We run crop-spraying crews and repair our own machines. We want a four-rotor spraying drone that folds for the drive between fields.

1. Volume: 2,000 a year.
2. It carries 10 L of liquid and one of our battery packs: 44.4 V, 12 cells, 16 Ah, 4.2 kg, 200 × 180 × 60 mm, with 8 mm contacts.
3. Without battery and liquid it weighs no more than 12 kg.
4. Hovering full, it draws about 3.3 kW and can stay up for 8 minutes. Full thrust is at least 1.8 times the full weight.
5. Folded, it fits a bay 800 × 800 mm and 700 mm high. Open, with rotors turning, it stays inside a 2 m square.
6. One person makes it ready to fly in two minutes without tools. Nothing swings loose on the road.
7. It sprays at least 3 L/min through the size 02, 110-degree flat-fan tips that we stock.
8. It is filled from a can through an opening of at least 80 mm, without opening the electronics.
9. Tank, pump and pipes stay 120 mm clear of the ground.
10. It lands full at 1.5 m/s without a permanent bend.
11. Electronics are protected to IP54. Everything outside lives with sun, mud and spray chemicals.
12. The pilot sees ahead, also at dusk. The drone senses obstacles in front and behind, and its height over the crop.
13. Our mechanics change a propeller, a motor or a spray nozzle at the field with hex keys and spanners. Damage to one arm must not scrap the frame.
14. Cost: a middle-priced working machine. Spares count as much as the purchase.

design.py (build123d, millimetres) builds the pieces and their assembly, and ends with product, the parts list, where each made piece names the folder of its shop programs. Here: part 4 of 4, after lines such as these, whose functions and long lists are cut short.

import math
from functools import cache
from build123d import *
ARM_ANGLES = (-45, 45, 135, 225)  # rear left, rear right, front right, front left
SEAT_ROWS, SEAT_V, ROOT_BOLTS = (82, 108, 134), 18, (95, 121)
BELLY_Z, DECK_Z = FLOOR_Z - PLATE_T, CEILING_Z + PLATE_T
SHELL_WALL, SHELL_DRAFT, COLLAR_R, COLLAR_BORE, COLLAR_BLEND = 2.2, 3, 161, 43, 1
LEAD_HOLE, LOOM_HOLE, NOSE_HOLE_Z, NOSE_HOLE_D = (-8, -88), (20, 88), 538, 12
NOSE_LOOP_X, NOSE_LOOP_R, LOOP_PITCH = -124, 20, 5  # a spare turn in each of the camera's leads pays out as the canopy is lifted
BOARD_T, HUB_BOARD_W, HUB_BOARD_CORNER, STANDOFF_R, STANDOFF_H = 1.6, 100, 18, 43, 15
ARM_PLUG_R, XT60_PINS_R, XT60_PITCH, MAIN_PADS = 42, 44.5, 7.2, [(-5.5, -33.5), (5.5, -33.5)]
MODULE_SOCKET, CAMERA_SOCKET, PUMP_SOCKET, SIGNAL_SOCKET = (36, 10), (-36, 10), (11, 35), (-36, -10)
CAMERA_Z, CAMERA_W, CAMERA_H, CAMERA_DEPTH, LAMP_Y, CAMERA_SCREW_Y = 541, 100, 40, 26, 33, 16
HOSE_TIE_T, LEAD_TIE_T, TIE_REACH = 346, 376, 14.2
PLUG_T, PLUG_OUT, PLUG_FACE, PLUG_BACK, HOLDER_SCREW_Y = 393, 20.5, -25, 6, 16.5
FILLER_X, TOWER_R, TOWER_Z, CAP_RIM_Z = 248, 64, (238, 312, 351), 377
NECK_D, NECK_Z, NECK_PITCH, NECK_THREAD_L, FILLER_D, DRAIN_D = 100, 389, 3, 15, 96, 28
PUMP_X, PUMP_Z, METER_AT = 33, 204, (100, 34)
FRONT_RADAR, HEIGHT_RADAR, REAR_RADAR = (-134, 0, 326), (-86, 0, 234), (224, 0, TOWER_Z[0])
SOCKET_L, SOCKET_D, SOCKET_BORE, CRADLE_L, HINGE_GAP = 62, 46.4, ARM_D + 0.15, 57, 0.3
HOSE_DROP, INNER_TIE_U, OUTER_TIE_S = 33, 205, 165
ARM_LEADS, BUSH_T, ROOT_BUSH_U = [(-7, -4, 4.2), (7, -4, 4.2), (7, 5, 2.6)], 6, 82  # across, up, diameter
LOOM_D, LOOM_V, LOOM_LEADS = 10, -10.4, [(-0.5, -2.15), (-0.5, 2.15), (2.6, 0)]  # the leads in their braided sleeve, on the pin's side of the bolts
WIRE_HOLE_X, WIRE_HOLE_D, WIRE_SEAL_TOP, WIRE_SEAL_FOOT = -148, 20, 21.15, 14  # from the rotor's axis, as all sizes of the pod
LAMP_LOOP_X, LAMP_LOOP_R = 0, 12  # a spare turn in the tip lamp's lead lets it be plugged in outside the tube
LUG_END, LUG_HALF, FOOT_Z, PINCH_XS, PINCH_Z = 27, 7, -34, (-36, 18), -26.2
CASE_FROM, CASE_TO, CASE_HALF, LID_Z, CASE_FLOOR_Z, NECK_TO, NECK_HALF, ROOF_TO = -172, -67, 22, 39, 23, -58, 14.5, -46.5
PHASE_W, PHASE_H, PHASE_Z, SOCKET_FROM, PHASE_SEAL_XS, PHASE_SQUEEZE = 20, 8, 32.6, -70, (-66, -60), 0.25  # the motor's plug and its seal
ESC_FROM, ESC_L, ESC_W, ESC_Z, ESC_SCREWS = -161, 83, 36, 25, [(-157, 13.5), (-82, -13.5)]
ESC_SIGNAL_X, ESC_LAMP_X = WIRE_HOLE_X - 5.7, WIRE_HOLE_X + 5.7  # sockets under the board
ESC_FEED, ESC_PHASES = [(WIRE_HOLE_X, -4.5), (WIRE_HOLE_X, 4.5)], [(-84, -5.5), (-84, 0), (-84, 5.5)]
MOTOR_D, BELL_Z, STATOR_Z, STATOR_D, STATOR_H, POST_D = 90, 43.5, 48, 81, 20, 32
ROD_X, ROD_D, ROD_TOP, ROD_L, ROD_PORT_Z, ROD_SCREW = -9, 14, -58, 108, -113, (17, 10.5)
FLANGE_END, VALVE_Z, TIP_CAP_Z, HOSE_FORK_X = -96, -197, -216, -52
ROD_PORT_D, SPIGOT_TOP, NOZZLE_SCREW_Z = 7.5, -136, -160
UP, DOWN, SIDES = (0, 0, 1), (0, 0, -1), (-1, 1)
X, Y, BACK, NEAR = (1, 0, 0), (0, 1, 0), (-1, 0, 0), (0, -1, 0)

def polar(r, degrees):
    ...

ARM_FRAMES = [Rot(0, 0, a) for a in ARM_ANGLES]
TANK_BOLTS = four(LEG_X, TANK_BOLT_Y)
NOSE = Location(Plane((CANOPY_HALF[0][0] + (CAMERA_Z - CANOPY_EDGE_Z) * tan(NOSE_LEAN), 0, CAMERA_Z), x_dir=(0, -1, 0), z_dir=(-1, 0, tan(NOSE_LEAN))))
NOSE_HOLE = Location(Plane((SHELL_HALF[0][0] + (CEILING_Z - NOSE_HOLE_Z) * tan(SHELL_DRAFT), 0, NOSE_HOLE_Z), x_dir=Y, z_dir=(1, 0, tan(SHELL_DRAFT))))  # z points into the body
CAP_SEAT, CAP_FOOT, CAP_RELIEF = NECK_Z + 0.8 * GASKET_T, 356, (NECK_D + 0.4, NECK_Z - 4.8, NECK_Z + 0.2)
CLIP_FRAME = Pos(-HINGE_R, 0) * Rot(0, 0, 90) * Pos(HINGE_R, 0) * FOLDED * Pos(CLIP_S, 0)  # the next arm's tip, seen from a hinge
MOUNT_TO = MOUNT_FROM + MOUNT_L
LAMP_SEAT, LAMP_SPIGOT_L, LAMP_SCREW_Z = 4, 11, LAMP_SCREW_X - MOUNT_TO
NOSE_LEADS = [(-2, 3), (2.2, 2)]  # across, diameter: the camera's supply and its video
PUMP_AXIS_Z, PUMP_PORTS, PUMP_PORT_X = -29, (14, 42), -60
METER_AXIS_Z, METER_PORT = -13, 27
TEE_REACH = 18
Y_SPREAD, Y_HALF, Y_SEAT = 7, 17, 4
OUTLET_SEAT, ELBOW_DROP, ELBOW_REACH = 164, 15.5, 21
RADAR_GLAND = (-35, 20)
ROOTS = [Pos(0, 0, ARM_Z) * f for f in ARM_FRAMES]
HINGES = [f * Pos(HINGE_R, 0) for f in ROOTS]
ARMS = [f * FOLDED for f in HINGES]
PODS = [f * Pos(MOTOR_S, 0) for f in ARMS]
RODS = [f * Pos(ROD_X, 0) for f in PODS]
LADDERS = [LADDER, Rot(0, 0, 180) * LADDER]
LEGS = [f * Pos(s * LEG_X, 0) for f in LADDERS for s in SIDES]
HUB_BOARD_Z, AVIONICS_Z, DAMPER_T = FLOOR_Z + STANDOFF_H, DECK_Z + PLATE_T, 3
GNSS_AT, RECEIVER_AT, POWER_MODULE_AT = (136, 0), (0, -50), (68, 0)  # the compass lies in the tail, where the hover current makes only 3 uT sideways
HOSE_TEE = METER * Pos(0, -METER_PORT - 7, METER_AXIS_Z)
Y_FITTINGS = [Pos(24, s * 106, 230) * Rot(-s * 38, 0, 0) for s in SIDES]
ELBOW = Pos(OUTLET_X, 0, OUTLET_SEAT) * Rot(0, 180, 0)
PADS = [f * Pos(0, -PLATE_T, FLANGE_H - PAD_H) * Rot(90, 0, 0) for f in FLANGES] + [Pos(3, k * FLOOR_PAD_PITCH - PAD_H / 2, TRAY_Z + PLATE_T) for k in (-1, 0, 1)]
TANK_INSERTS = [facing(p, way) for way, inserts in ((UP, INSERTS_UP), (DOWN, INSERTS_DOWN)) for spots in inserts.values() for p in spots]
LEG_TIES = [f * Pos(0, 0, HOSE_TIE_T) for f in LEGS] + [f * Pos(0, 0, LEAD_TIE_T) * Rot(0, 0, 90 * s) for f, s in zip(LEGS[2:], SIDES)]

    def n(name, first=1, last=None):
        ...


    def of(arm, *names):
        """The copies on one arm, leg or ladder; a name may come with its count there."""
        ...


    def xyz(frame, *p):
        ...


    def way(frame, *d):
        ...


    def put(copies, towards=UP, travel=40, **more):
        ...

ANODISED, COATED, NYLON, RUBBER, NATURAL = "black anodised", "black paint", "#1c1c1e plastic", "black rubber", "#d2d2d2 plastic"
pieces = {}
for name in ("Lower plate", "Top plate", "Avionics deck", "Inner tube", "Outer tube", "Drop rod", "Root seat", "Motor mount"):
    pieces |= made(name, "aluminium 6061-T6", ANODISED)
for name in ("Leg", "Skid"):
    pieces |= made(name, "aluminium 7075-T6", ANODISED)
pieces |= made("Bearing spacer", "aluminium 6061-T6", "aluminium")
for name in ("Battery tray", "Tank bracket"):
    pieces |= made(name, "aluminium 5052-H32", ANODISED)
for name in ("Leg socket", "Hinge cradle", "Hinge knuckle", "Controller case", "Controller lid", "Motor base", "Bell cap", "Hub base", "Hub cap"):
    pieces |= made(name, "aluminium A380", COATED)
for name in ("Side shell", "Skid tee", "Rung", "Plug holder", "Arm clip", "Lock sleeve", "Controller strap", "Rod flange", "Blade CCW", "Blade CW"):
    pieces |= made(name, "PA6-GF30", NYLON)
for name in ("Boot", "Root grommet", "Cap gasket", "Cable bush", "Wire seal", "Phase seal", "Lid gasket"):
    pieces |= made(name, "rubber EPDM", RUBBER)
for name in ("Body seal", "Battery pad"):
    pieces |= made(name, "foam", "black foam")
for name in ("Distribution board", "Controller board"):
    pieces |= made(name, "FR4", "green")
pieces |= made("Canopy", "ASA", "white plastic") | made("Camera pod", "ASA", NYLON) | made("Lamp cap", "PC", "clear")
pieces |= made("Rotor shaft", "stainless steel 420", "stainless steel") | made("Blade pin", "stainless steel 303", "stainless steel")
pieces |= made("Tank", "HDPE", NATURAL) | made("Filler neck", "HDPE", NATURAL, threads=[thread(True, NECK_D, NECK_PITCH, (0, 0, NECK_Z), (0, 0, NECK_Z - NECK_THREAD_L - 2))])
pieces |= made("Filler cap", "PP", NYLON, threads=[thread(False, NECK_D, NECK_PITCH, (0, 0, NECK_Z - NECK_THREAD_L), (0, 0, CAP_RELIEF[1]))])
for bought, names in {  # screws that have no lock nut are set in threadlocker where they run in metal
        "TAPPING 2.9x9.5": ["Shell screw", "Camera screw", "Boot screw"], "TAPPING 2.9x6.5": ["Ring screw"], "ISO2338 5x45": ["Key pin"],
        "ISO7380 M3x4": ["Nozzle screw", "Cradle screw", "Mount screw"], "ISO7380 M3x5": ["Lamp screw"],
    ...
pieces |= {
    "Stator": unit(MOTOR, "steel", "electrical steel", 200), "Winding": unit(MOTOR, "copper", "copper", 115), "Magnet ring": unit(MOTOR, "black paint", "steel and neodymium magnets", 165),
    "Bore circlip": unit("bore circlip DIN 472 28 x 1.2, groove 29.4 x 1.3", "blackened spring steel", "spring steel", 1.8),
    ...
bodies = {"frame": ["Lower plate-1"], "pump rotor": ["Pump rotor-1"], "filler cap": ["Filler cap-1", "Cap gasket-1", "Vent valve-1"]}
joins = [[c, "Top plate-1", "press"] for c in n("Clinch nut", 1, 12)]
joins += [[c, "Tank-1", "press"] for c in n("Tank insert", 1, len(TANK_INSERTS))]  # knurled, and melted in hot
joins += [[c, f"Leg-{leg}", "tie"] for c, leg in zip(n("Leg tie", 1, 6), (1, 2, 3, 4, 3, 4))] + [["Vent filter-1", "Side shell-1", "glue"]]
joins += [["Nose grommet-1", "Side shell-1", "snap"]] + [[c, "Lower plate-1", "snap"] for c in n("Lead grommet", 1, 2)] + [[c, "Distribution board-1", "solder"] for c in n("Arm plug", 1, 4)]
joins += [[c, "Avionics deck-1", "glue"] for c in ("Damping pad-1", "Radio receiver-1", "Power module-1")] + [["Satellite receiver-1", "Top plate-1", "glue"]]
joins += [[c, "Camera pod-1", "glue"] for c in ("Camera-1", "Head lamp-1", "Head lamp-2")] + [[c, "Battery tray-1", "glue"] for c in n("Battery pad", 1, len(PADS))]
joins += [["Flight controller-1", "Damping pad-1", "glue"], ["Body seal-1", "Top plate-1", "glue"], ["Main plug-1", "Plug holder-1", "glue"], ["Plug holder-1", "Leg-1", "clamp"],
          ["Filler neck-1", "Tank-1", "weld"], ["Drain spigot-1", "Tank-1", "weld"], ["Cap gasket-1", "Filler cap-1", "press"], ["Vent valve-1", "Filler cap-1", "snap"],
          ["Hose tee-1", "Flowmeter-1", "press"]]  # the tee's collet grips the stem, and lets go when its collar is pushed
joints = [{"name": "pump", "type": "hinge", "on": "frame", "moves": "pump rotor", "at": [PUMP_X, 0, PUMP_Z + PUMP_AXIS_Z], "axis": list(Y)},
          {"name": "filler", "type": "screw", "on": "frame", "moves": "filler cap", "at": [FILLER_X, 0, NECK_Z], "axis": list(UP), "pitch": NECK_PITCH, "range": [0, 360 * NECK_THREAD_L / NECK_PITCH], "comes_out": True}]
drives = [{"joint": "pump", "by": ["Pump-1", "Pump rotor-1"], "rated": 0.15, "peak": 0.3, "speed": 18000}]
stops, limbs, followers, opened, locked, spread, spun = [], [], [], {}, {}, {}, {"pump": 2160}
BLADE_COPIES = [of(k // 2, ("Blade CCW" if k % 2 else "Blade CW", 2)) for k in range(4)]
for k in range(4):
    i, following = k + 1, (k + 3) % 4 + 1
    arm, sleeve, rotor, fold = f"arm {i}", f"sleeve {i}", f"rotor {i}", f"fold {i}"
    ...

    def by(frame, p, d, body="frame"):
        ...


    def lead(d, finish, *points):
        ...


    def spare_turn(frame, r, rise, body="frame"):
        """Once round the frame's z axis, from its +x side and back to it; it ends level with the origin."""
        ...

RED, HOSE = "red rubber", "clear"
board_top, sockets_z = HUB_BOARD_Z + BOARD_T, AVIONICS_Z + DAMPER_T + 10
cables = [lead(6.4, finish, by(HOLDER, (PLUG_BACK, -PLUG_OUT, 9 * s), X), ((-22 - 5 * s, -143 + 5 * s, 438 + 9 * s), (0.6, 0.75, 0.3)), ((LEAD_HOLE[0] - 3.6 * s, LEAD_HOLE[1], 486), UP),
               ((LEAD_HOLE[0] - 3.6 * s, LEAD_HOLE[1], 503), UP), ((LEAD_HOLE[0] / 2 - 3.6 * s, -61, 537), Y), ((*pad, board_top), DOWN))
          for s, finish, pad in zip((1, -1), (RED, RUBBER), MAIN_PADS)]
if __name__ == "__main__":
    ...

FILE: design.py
    for k in range(4):
        arm, (sx, sy) = f"arm {k + 1}", (math.copysign(1, v) for v in polar(1, ARM_ANGLES[k]))

        def through_arm(wire):
            """Through the root bush and past the root bolts, then in the loom round the hinge's pin."""
            (v, z, _), (dv, dz) = ARM_LEADS[wire], LOOM_LEADS[wire]
            return [*(by(ROOTS[k], (u, v, z), X) for u in (ROOT_BUSH_U, ROOT_BOLTS[1] + 4)), *in_loom(LOOM_V + dv, dz)]

        def in_loom(v, z):
            return [by(ROOTS[k], (COLLAR_R + 20, v, z), X), by(HINGES[k], (-HINGE_GAP, v, z), X), by(ARMS[k], (0, v, z), X, arm), by(PODS[k], (WIRE_HOLE_X - 70, v, z), X, arm)]

        for wire, (s, finish, pad) in enumerate(zip(SIDES, (RUBBER, RED), ESC_FEED)):
            cables.append(lead(ARM_LEADS[wire][2], finish, by(ARM_FRAMES[k], (ARM_PLUG_R + 25, XT60_PITCH / 2 * s, board_top + 4), X), *through_arm(wire),
                               by(PODS[k], (pad[0] - 20, pad[1], -6), X, arm), by(PODS[k], (*pad, WIRE_SEAL_FOOT), UP, arm), by(PODS[k], (*pad, ESC_Z), UP, arm)))
        cables.append(lead(ARM_LEADS[2][2], "white rubber", ((30 * sx, 13.5 * sy, sockets_z), UP), ((40 * sx, 13.5 * sy, sockets_z + 13), (sx, 0, 0)), ((50 * sx, 14 * sy, sockets_z - 2), DOWN), ((50 * sx, 15 * sy, 545), DOWN),
                           *through_arm(2), by(PODS[k], (WIRE_HOLE_X - 20, 0, 1), X, arm), by(PODS[k], (ESC_SIGNAL_X, 0, WIRE_SEAL_FOOT), UP, arm), by(PODS[k], (ESC_SIGNAL_X, 0, ESC_Z), UP, arm)))
        cables.append(lead(LOOM_D, "black plastic", *in_loom(LOOM_V, 0)))
        cables.append(lead(2, RUBBER, *(by(PODS[k], p, d, arm) for p, d in [((ESC_LAMP_X, 0, ESC_Z), DOWN), ((ESC_LAMP_X, 0, WIRE_SEAL_FOOT), DOWN), ((WIRE_HOLE_X + 22, 0, 0), X)]),
                           *spare_turn(PODS[k] * Pos(LAMP_LOOP_X, 0) * Rot(0, 0, -90), LAMP_LOOP_R, LOOP_PITCH, arm), by(PODS[k], (MOUNT_TO + LAMP_SEAT - 9, 0, 0), X, arm)))
        for (x, y), finish in zip(ESC_PHASES, ("blue rubber", "yellow rubber", "orange rubber")):
            cables += [lead(4.2, finish, by(PODS[k], (x, y, ESC_Z + BOARD_T), (1, 0, 1), arm), by(PODS[k], (SOCKET_FROM, y, PHASE_Z), X, arm)),
                       lead(4.2, finish, by(PODS[k], (ROOF_TO, y, PHASE_Z), X, arm), by(PODS[k], (-30.5, y, STATOR_Z - 4.5), (0.4, 0, 1), arm))]
    loom = lambda dx, dy: [((LOOM_HOLE[0] + dx, LOOM_HOLE[1] + dy, z), DOWN) for z in (504, 490)]
    in_tie = lambda k, u, v: by(LEG_TIES[k], (u, v, 0), DOWN)
    nose_loop = lambda y: Location(Plane((NOSE_LOOP_X, y + math.copysign(NOSE_LOOP_R, y), NOSE_HOLE_Z), x_dir=(0, -y, 0), z_dir=(0, 0, -y)))
    to_camera = lambda y: [*spare_turn(nose_loop(y), NOSE_LOOP_R, LOOP_PITCH), *(by(NOSE_HOLE, (y, 0, z), DOWN) for z in (8, 0)), by(NOSE, (-y, -1, 6), UP)]
    down_leg = lambda x: [by(LADDERS[1], (-x, -14, t), DOWN) for t in (329, 283)]
    cables += [
        lead(3, RUBBER, ((*MODULE_SOCKET, board_top), UP), ((51, 0, 540), UP), ((51, 0, 558), UP), ((60, 0, 571), X), ((69, 0, AVIONICS_Z + 12), DOWN)),  # power module's feed
        lead(2.6, RUBBER, ((66, 8, AVIONICS_Z + 12), UP), ((48, 7, 584), BACK), ((30, 4.5, sockets_z), DOWN)),  # power module to flight controller
        lead(2, "white rubber", ((-30, -4.5, sockets_z), UP), ((-40, -4.5, sockets_z + 13), BACK), ((-50, -4.5, sockets_z - 2), DOWN), ((-50, -4.5, 540), DOWN), ((*SIGNAL_SOCKET, board_top), DOWN)),  # the pump's speed signal
        lead(2.6, RUBBER, ((0, 20, 559), Y), ((20, 38, 556), X), ((84, 26, 555), (1, -0.4, 0)), ((GNSS_AT[0] - 17, 0, DECK_Z + 6), (1, -0.4, 0))),  # satellite receiver
        lead(2.6, RUBBER, ((0, -20, 559), NEAR), ((0, RECEIVER_AT[1] + 14, 557), NEAR)),
        lead(NOSE_LEADS[0][1], RUBBER, ((*CAMERA_SOCKET, board_top), UP), ((-70, 0, NOSE_HOLE_Z - LOOP_PITCH), BACK), *to_camera(NOSE_LEADS[0][0])),  # camera
        lead(NOSE_LEADS[1][1], RUBBER, ((RECEIVER_AT[0] - 24, RECEIVER_AT[1], 556), BACK), ((-70, -28, 557), (-1, 0.6, 0)), ((-110, -4, 547.5), (-1, 0.4, -0.6)), *to_camera(NOSE_LEADS[1][0])),  # its video
        *[lead(1.6, RUBBER, by(NOSE, (9.5 * s, 7, 9), (s, 0.3, 0)), by(NOSE, (22 * s, 7, 8), (s, -0.2, 0)), by(NOSE, (30 * s, 5, CAMERA_DEPTH - 14), (s, 0, 1))) for s in SIDES],  # head lamps
        lead(4.6, RUBBER, ((*PUMP_SOCKET, board_top), UP), ((19, 62, 530), Y), *loom(3.5, 0), ((38, 122, 452), (0.4, 0.7, -0.6)), in_tie(4, 0, TIE_REACH + 0.6), *down_leg(44), ((46, 140, 258), (0, -0.75, -0.66)), ((66, 70, 199), (0, -1, -0.3)),
             ((66, 20, 194), NEAR), ((PUMP_X + 23, -6, 187), (-0.8, -0.6, -0.2))),  # pump
        lead(2.6, RUBBER, ((14, 20, 558), Y), ((14, 28, 548), DOWN), ((16, 62, 538), Y), *loom(-1, 4), ((35, 127, 452), (0.4, 0.7, -0.6)), in_tie(4, 3, TIE_REACH - 2.6), *down_leg(39), ((52, 136, 248), (0.5, -0.7, -0.6)),
             ((104, 80, 208), (0, -0.8, -0.6)), ((METER_AT[0] + 9, METER_AT[1] + 10.7, 196), (-0.6, -0.8, 0))),  # flowmeter
        lead(3, RUBBER, ((-14, 20, 558), Y), ((-14, 28.5, 546), DOWN), ((2, 64, 526), (0.4, 0.9, -0.2)), *loom(-3.5, -2), ((-26, 126, 454), (-0.6, 0.6, -0.5)), in_tie(5, 0, TIE_REACH + 1), *down_leg(-44), ((-48, 140, 256), (-0.2, -0.75, -0.66)),
             ((-78, 78, 211), (-0.2, -1, -0.4)), ((HEIGHT_RADAR[0], 50, 206), NEAR), ((HEIGHT_RADAR[0], 38, 216), (0, -0.3, 1))),  # CAN bus to the height radar
        lead(3, RUBBER, ((HEIGHT_RADAR[0] - 31.6, RADAR_GLAND[1], 224), BACK), *(((x, RADAR_GLAND[1], z), (-1, 0, 1)) for x, z in ((-138, 232), (-161, 255))), by(Pos(*FRONT_RADAR), (*RADAR_GLAND, -62), UP)),  # on under the tank to the front radar
        lead(3, RUBBER, ((-66, 38, 216), (0, 0.3, -1)), ((-54, 64, 203), (0.8, 0.6, 0)), ((-20, 78, 206), X), ((120, 70, 208), X), ((205, 62, 216), (1, -0.3, 0.1)), ((REAR_RADAR[0], 30.5, 222), NEAR))]  # on to the rear radar

    # Liquid: outlet > pump > flowmeter > tee > two Y fittings > four nozzles, with the yellow tips of ISO 10625.
    into_y = lambda side: [by(Y_FITTINGS[side], (0, 0, z), UP) for z in (-Y_HALF - 2, -Y_SEAT)]
    port_x, port_z, meter_z = PUMP_X + PUMP_PORT_X, PUMP_Z + PUMP_AXIS_Z, PUMP_Z + METER_AXIS_Z
    cables += [
        lead(8, HOSE, by(ELBOW, (ELBOW_REACH + 3, 0, ELBOW_DROP), X), ((75, 48, 158), (-0.8, 0.6, 0)), ((-24, 70, 160), BACK), ((-55, 42, 165), (0, -1, 0.2)), ((port_x, PUMP_PORTS[0], port_z), X)),
        lead(8, HOSE, ((port_x, PUMP_PORTS[1], port_z), BACK), ((-55, 70, 183), (0, 1, 0.15)), ((-24, 101, 190), X), ((58, 105, meter_z), X), ((METER_AT[0], METER_AT[1] + METER_PORT, meter_z), NEAR)),
        lead(8, HOSE, by(HOSE_TEE, (0, -TEE_REACH, 0), NEAR), ((70, -52, 186), (-1, -0.4, 0)), *into_y(0)),
        lead(8, HOSE, by(HOSE_TEE, (TEE_REACH, 0, 0), X), ((146, 30, 185), Y), ((104, 76, 176), BACK), ((58, 74, 180), (-1, 0, 0.25)), *into_y(1))]
    for leg, f in enumerate(LEGS):
        k, outward = (leg + 3) % 4, SIDES[leg % 2]
        arm, branch = f"arm {k + 1}", Y_SPREAD * math.copysign(1, f.position.X)
        cables.append(lead(6, HOSE, *(by(Y_FITTINGS[leg // 2], (branch, 0, z), UP) for z in (Y_SEAT, Y_HALF + 5)), by(f, (0, 17, 266), (0.15 * outward, 0, 1)), by(f, (0, 17, 321), UP), by(f, (0, TIE_REACH, HOSE_TIE_T), UP), by(f, (0, 17 if leg else 25, PLUG_T), UP),
                           by(f, (30 * outward, 12, 435), (outward, 0, 0.5)), by(ROOTS[k], (INNER_TIE_U, 0, -HOSE_DROP), X), by(HINGES[k], (-50, -12, -34), X), by(HINGES[k], (22, -14, -34), (1, -0.6, 0)), by(ARMS[k], (70, 0, -HOSE_DROP), X, arm), by(PODS[k], (-90, 0, -HOSE_DROP + 4), X, arm),
                           by(RODS[k], (HOSE_FORK_X + 5, 0, FOOT_Z - 4), (1, 0, -1), arm), by(PODS[k], (-44, 0, -70), (0.15, 0, -1), arm), by(RODS[k], (-ROD_D / 2, 0, ROD_PORT_Z), (1, 0, -1), arm), *(by(RODS[k], (0, 0, SPIGOT_TOP + z), DOWN, arm) for z in (4, -14))))
    cables.append(lead(3, RUBBER, *(by(Pos(FILLER_X, 0, CAP_SEAT), p, d, "filler cap") for p, d in [((5, 0, 11), X), ((48, 0, 9), (1, 0, -0.1)), ((68, 0, -10), DOWN), ((52.6, 0, -28), (-1, 0, -0.3))])))  # keeper strap of the vent valve

    # ---- Order of assembly
    def group(name, *steps):
        return {"group": name, "steps": list(steps)}

    def first(copy):
        return {"put": [copy]}

    order = [first("Lower plate-1"), put(n("Lead grommet", 1, 2), DOWN, 10), put(n("Root seat", 1, 4), UP, 60), put(n("Seat screw", 1, 16), DOWN, 15),
             put(n("Leg socket", 1, 4), DOWN, 20), put(n("Socket screw", 1, 12), DOWN, 15), put(n("Socket nut", 1, 4), UP, 10),
             put(n("Standoff", 1, 4), UP, 20), put(n("Standoff screw", 1, 4), DOWN, 10),
             group("distribution", first("Distribution board-1"), put(n("Arm plug", 1, 4), UP, 15)), put("@distribution", UP, 60), put(n("Board screw", 1, 4), UP, 10),
             group("shell", first("Side shell-1"), put("Vent filter-1", X, 10), put("Nose grommet-1", BACK, 10)), put("@shell", UP, 60), put(n("Shell screw", 1, 6), DOWN, 15)]
    for side, f in enumerate(LADDERS):
        along, up, out = way(f, 1, 0, 0), way(f, 0, 0, 1), way(f, 0, -1, 0)
        back, down, inward = ([-v for v in d] for d in (along, up, out))
        tees, boots, rungs, nuts = (of(side, c) for c in (("Skid tee", 2), ("Boot", 2), ("Rung", 2), ("Rung nut", 4)))
        screws = of(side, ("Rung screw", 2), ("Bracket screw", 2))
        steps = [first(f"Skid-{side + 1}"), put(tees[0], back, 220), put(tees[1], along, 220), put(boots[0], back, 80), put(boots[1], along, 80), put(of(side, ("Boot screw", 2)), UP, 15), put(of(side, ("Leg", 2)), up, 40),
                 put(of(side, ("Tee bolt", 4)), out, 35), put(of(side, ("Tee nut", 4)), inward, 10), put(rungs[0], up, 400), put(rungs[1], up, 180),
                 put(f"Tank bracket-{side + 1}", inward, 30), put(screws, out, 30), put(nuts, inward, 10),
                 put(of(2 * side, ("Ring screw", 2)), back, 10), put(of(2 * side + 1, ("Ring screw", 2)), along, 10)]
        if side == 0:
            steps += [put("Plug holder-1", up, 100), put("Holder screw-1", back, 20), put("Holder nut-1", along, 10), put("Main plug-1", back, 40)]
        order += [group(f"ladder {side + 1}", *steps), put(f"@ladder {side + 1}", down, 50)]
        for leg in (2 * side + 1, 2 * side + 2):
            order += [put(f"Leg bolt-{leg}", back, 40), put(f"Leg nut-{leg}", along, 10)]
    order += [group("cap", first("Filler cap-1"), put("Cap gasket-1", DOWN, 40), put("Vent valve-1", UP, 10)),
              group("tank", first("Tank-1"), put("Filler neck-1"), put("Drain spigot-1", DOWN), put(n("Tank insert", 1, 6), UP, 10), put(n("Tank insert", 7, len(TANK_INSERTS)), DOWN, 10), put("Battery tray-1"),
                    put(n("Tray washer", 1, 4), UP, 12), put(n("Tray screw", 1, 4), UP, 12),
                    put(n("Battery pad", 1, len(PADS))), put(n("Tank spacer", 1, 4), UP, 25), put("Front radar-1", UP, 80), put(n("Unit washer", 1, 2), UP, 12), put(n("Unit screw", 1, 2), UP, 12),
                    put(["Pump-1", "Pump rotor-1"], DOWN), put(["Flowmeter-1", "Height radar-1", "Rear radar-1"], DOWN),
                    put(n("Unit washer", 3, 12), DOWN, 35), put(n("Unit screw", 3, 12), DOWN, 35), put("Hose tee-1", NEAR, 20), put("Outlet-1", DOWN, 50), put(["Elbow-1", "Elbow collar-1"], DOWN, 12), put("@cap")),
              {"put": ["@tank"], "path": [[0, 0, -50], [520, 0, 0]]}, put(n("Tank washer", 1, 4), DOWN, 12), put(n("Tank bolt", 1, 4), DOWN, 40)]
    order += [{"put": [f"Tank nut-{k}"], "path": [[0, 0, 50], [math.copysign(320, x), 0, 0]]} for k, (x, _) in enumerate(TANK_BOLTS, 1)]
    order += [put(of(k, "Y fitting"), (0, s, 0), 20) for k, s in enumerate(SIDES)]
    for k, (f, hinge) in enumerate(zip(ARMS, HINGES)):
        i, out, inward, left, right, radial = k + 1, way(f, *X), way(f, *BACK), way(f, *Y), way(f, *NEAR), way(hinge, *X)
        order += [group(f"bell {i}", first(f"Bell cap-{i}"), put(f"Rotor shaft-{i}", UP, 70), put(f"Magnet ring-{i}", DOWN, 60)),
                  group(f"motor {i}", first(f"Motor base-{i}"), put(of(k, "Upper bearing outer", "Upper bearing inner"), DOWN, 55), put(of(k, "Stator", "Winding")), put(f"@bell {i}", UP, 60),
                        put(f"Bearing spacer-{i}", DOWN, 45), put(of(k, "Lower bearing outer", "Lower bearing inner"), DOWN, 20), put(f"Bore circlip-{i}", DOWN, 10), put(f"Shaft circlip-{i}", DOWN, 10)),
                  group(f"socket {i}", first(f"Phase socket-{i}"), put(f"Phase seal-{i}", out, 12)),
                  # The controller is wired and shut on the bench, with its leads hanging from the wire seal
                  group(f"controller {i}", first(f"Controller case-{i}"), put(f"Thermal pad-{i}"), put(f"Controller board-{i}"), put(of(k, ("Controller screw", 2)), UP, 25), put(f"@socket {i}"),
                        put(f"Lid gasket-{i}"), put(f"Controller lid-{i}"), put(of(k, ("Lid screw", 4)), DOWN, 30), put(f"Wire seal-{i}", DOWN, 15)),
                  group(f"knuckle {i}", first(f"Hinge knuckle-{i}"), put(f"Pivot bush-{2 * k + 1}", DOWN, 10), put(f"Pivot bush-{2 * k + 2}", UP, 10)),
                  group(f"sleeve {i}", first(f"Lock sleeve-{i}"), put(f"Sleeve ring-{i}", out, 12)),
                  group(f"lamp {i}", first(f"Lamp cap-{i}"), put(f"Tip lamp-{i}", inward, 25)),
                  # Its leads are drawn through the wire hole and the open knuckle; the motor's plug is pushed home as the motor slides on
                  group(f"outer arm {i}", first(f"Outer tube-{i}"), put(f"@sleeve {i}", inward, 150), put(f"@knuckle {i}", inward, 55), put(f"Key pin-{i}", UP, 50), put(f"Motor mount-{i}", out, 100),
                        put(of(2 * k, ("Mount screw", 2)), right, 8), put(of(2 * k + 1, ("Mount screw", 2)), left, 8), put(of(k, ("Pinch screw", 2)), left, 20),
                        put(f"@controller {i}"), put(of(k, ("Tongue screw", 2)), UP, 12), put(f"Controller strap-{i}", DOWN), put(of(k, ("Strap screw", 2)), DOWN, 30),
                        {"put": [f"Phase plug-{i}"], "path": [way(f, 18, 0, 0), [0, 0, 40]]}, {"put": [f"@motor {i}"], "path": [way(f, 18, 0, 0), [0, 0, 40]]}, put(of(k, ("Motor screw", 4)), DOWN, 15),
                        put(f"@lamp {i}", out, 15), put(of(2 * k, "Lamp screw"), right, 8), put(of(2 * k + 1, "Lamp screw"), left, 8),
                        put(f"Rod flange-{i}", DOWN), put(of(k, ("Flange screw", 4)), DOWN, 12), put(f"Drop rod-{i}", DOWN, 50), put(of(k, "Nozzle body", "Nozzle cap"), DOWN, 70), put(f"Nozzle screw-{i}", right, 8)),
                  # The loom goes on through the inner tube, and only then is the bush laid on it
                  group(f"arm {i}", first(f"Inner tube-{i}"), put(f"Hinge cradle-{i}", radial, 70), put(of(2 * k, ("Cradle screw", 2)), way(hinge, *NEAR), 10), put(of(2 * k + 1, ("Cradle screw", 2)), way(hinge, *Y), 10),
                        put(f"@outer arm {i}", radial, 120), put(f"Pivot washer-{i}", UP, 10), put(f"Pivot bolt-{i}", UP, 55), put(f"Nut washer-{i}", DOWN, 12), put(f"Pivot nut-{i}", DOWN, 12),
                        put(f"Cable bush-{i}", way(hinge, *BACK), 15)),
                  put(f"Root grommet-{i}", radial, 15), put(f"@arm {i}", radial, 100)]
    nose = way(NOSE, 0, 0, 1)
    tail = [-v for v in nose]
    order += [group("top plate", first("Top plate-1"), put(n("Clinch nut", 1, 12), DOWN, 5)), put(n("Clamp screw", 1, 8), UP, 40), put("@top plate", UP, 130), put(n("Top screw", 1, 16), UP, 15),
              put(n("Root bolt", 1, 8), UP, 65), put(n("Root nut", 1, 8), DOWN, 12), put("Avionics deck-1"), put(n("Deck screw", 1, 4), UP, 10),
              put(["Damping pad-1", "Satellite receiver-1", "Radio receiver-1", "Power module-1"]), put("Flight controller-1"), put("Body seal-1"),
              *({"put": [f"Arm clip-{i}"], "path": [way(f * CLIP_FRAME, *move) for move in ((9, 0, 0), (0, 0, -4), (0, -2, 0), (0, 0, -60))]} for i, f in enumerate(HINGES, 1)),
              put(n("Cradle bolt", 1, 8), UP, 65), put(n("Cradle nut", 1, 8), DOWN, 15), {"put": n("Leg tie", 1, 6) + n("Arm tie", 1, 8), "in_place": "tied"},
              # The camera's leads are drawn out through the nose grommet to be plugged in, and fed back as the canopy goes on
              group("camera", first("Camera pod-1"), put(["Camera-1", "Head lamp-1", "Head lamp-2"], tail)),
              group("canopy", first("Canopy-1"), put("@camera", nose), put(n("Camera screw", 1, 2), tail, 12)), put("@canopy", UP, 110), put(n("Canopy screw", 1, 8), UP, 35)]
    for k in range(4):  # each propeller is built from a pair of blades and balanced before it goes on
        pair = lambda name, copy=k: of(copy, (name, 2))
        order += [group(f"propeller {k + 1}", first(f"Hub base-{k + 1}"), put(pair("Blade pin"), UP, 10), put(pair("Blade washer"), UP, 20), put(BLADE_COPIES[k]), put(pair("Blade washer", k + 4), UP, 10),
                        put(pair("Blade shim"), UP, 10), put(pair("Blade spring"), UP, 10), put(f"Hub cap-{k + 1}"), put(pair("Blade bolt")), put(pair("Blade nut"), DOWN, 12)),
                  put(f"@propeller {k + 1}"), put(of(k, ("Hub screw", 4)), UP, 30)]

    product = {
        "name": "Folding crop-spraying quadcopter, 10 L", "yearly": 2000, "pieces": pieces, "bodies": bodies, "joins": joins, "joints": joints, "stops": stops, "limbs": limbs, "followers": followers,
        "drives": drives, "balances": True, "cables": cables, "order": order,
        "tools": [{"on": "Tank-1", "at": [20, 0, 290], "payload_kg": 14.2}],  # 10 L of liquid and the battery
        "carries": [{"on": ["Tank-1"], "newtons": 100}, {"on": ["Battery tray-1"], "newtons": 42}],
        "show": [{"move": opened, "seconds": 1.6}, {"move": locked | spread, "seconds": 1.4}, {"light": True, "move": spun, "seconds": 3, "steady": True}],
        "spec": {"grams": 12000,
                 "volts": 44.4, "watts": 3300, "ip": 54,  # body and controllers are shut by gaskets and grommets
                 "flows": [{"of": "water", "bar": 0.02, "in": [FILLER_X, 0, NECK_Z - 10], "out": xyz(ELBOW, ELBOW_REACH - 2, 0, ELBOW_DROP), "bore": 4},
                           {"of": "water", "bar": 3, "in": xyz(RODS[0], 0, 0, SPIGOT_TOP - 2), "out": xyz(RODS[0], 0, 0, TIP_CAP_Z - 22), "bore": 0.8}]}}
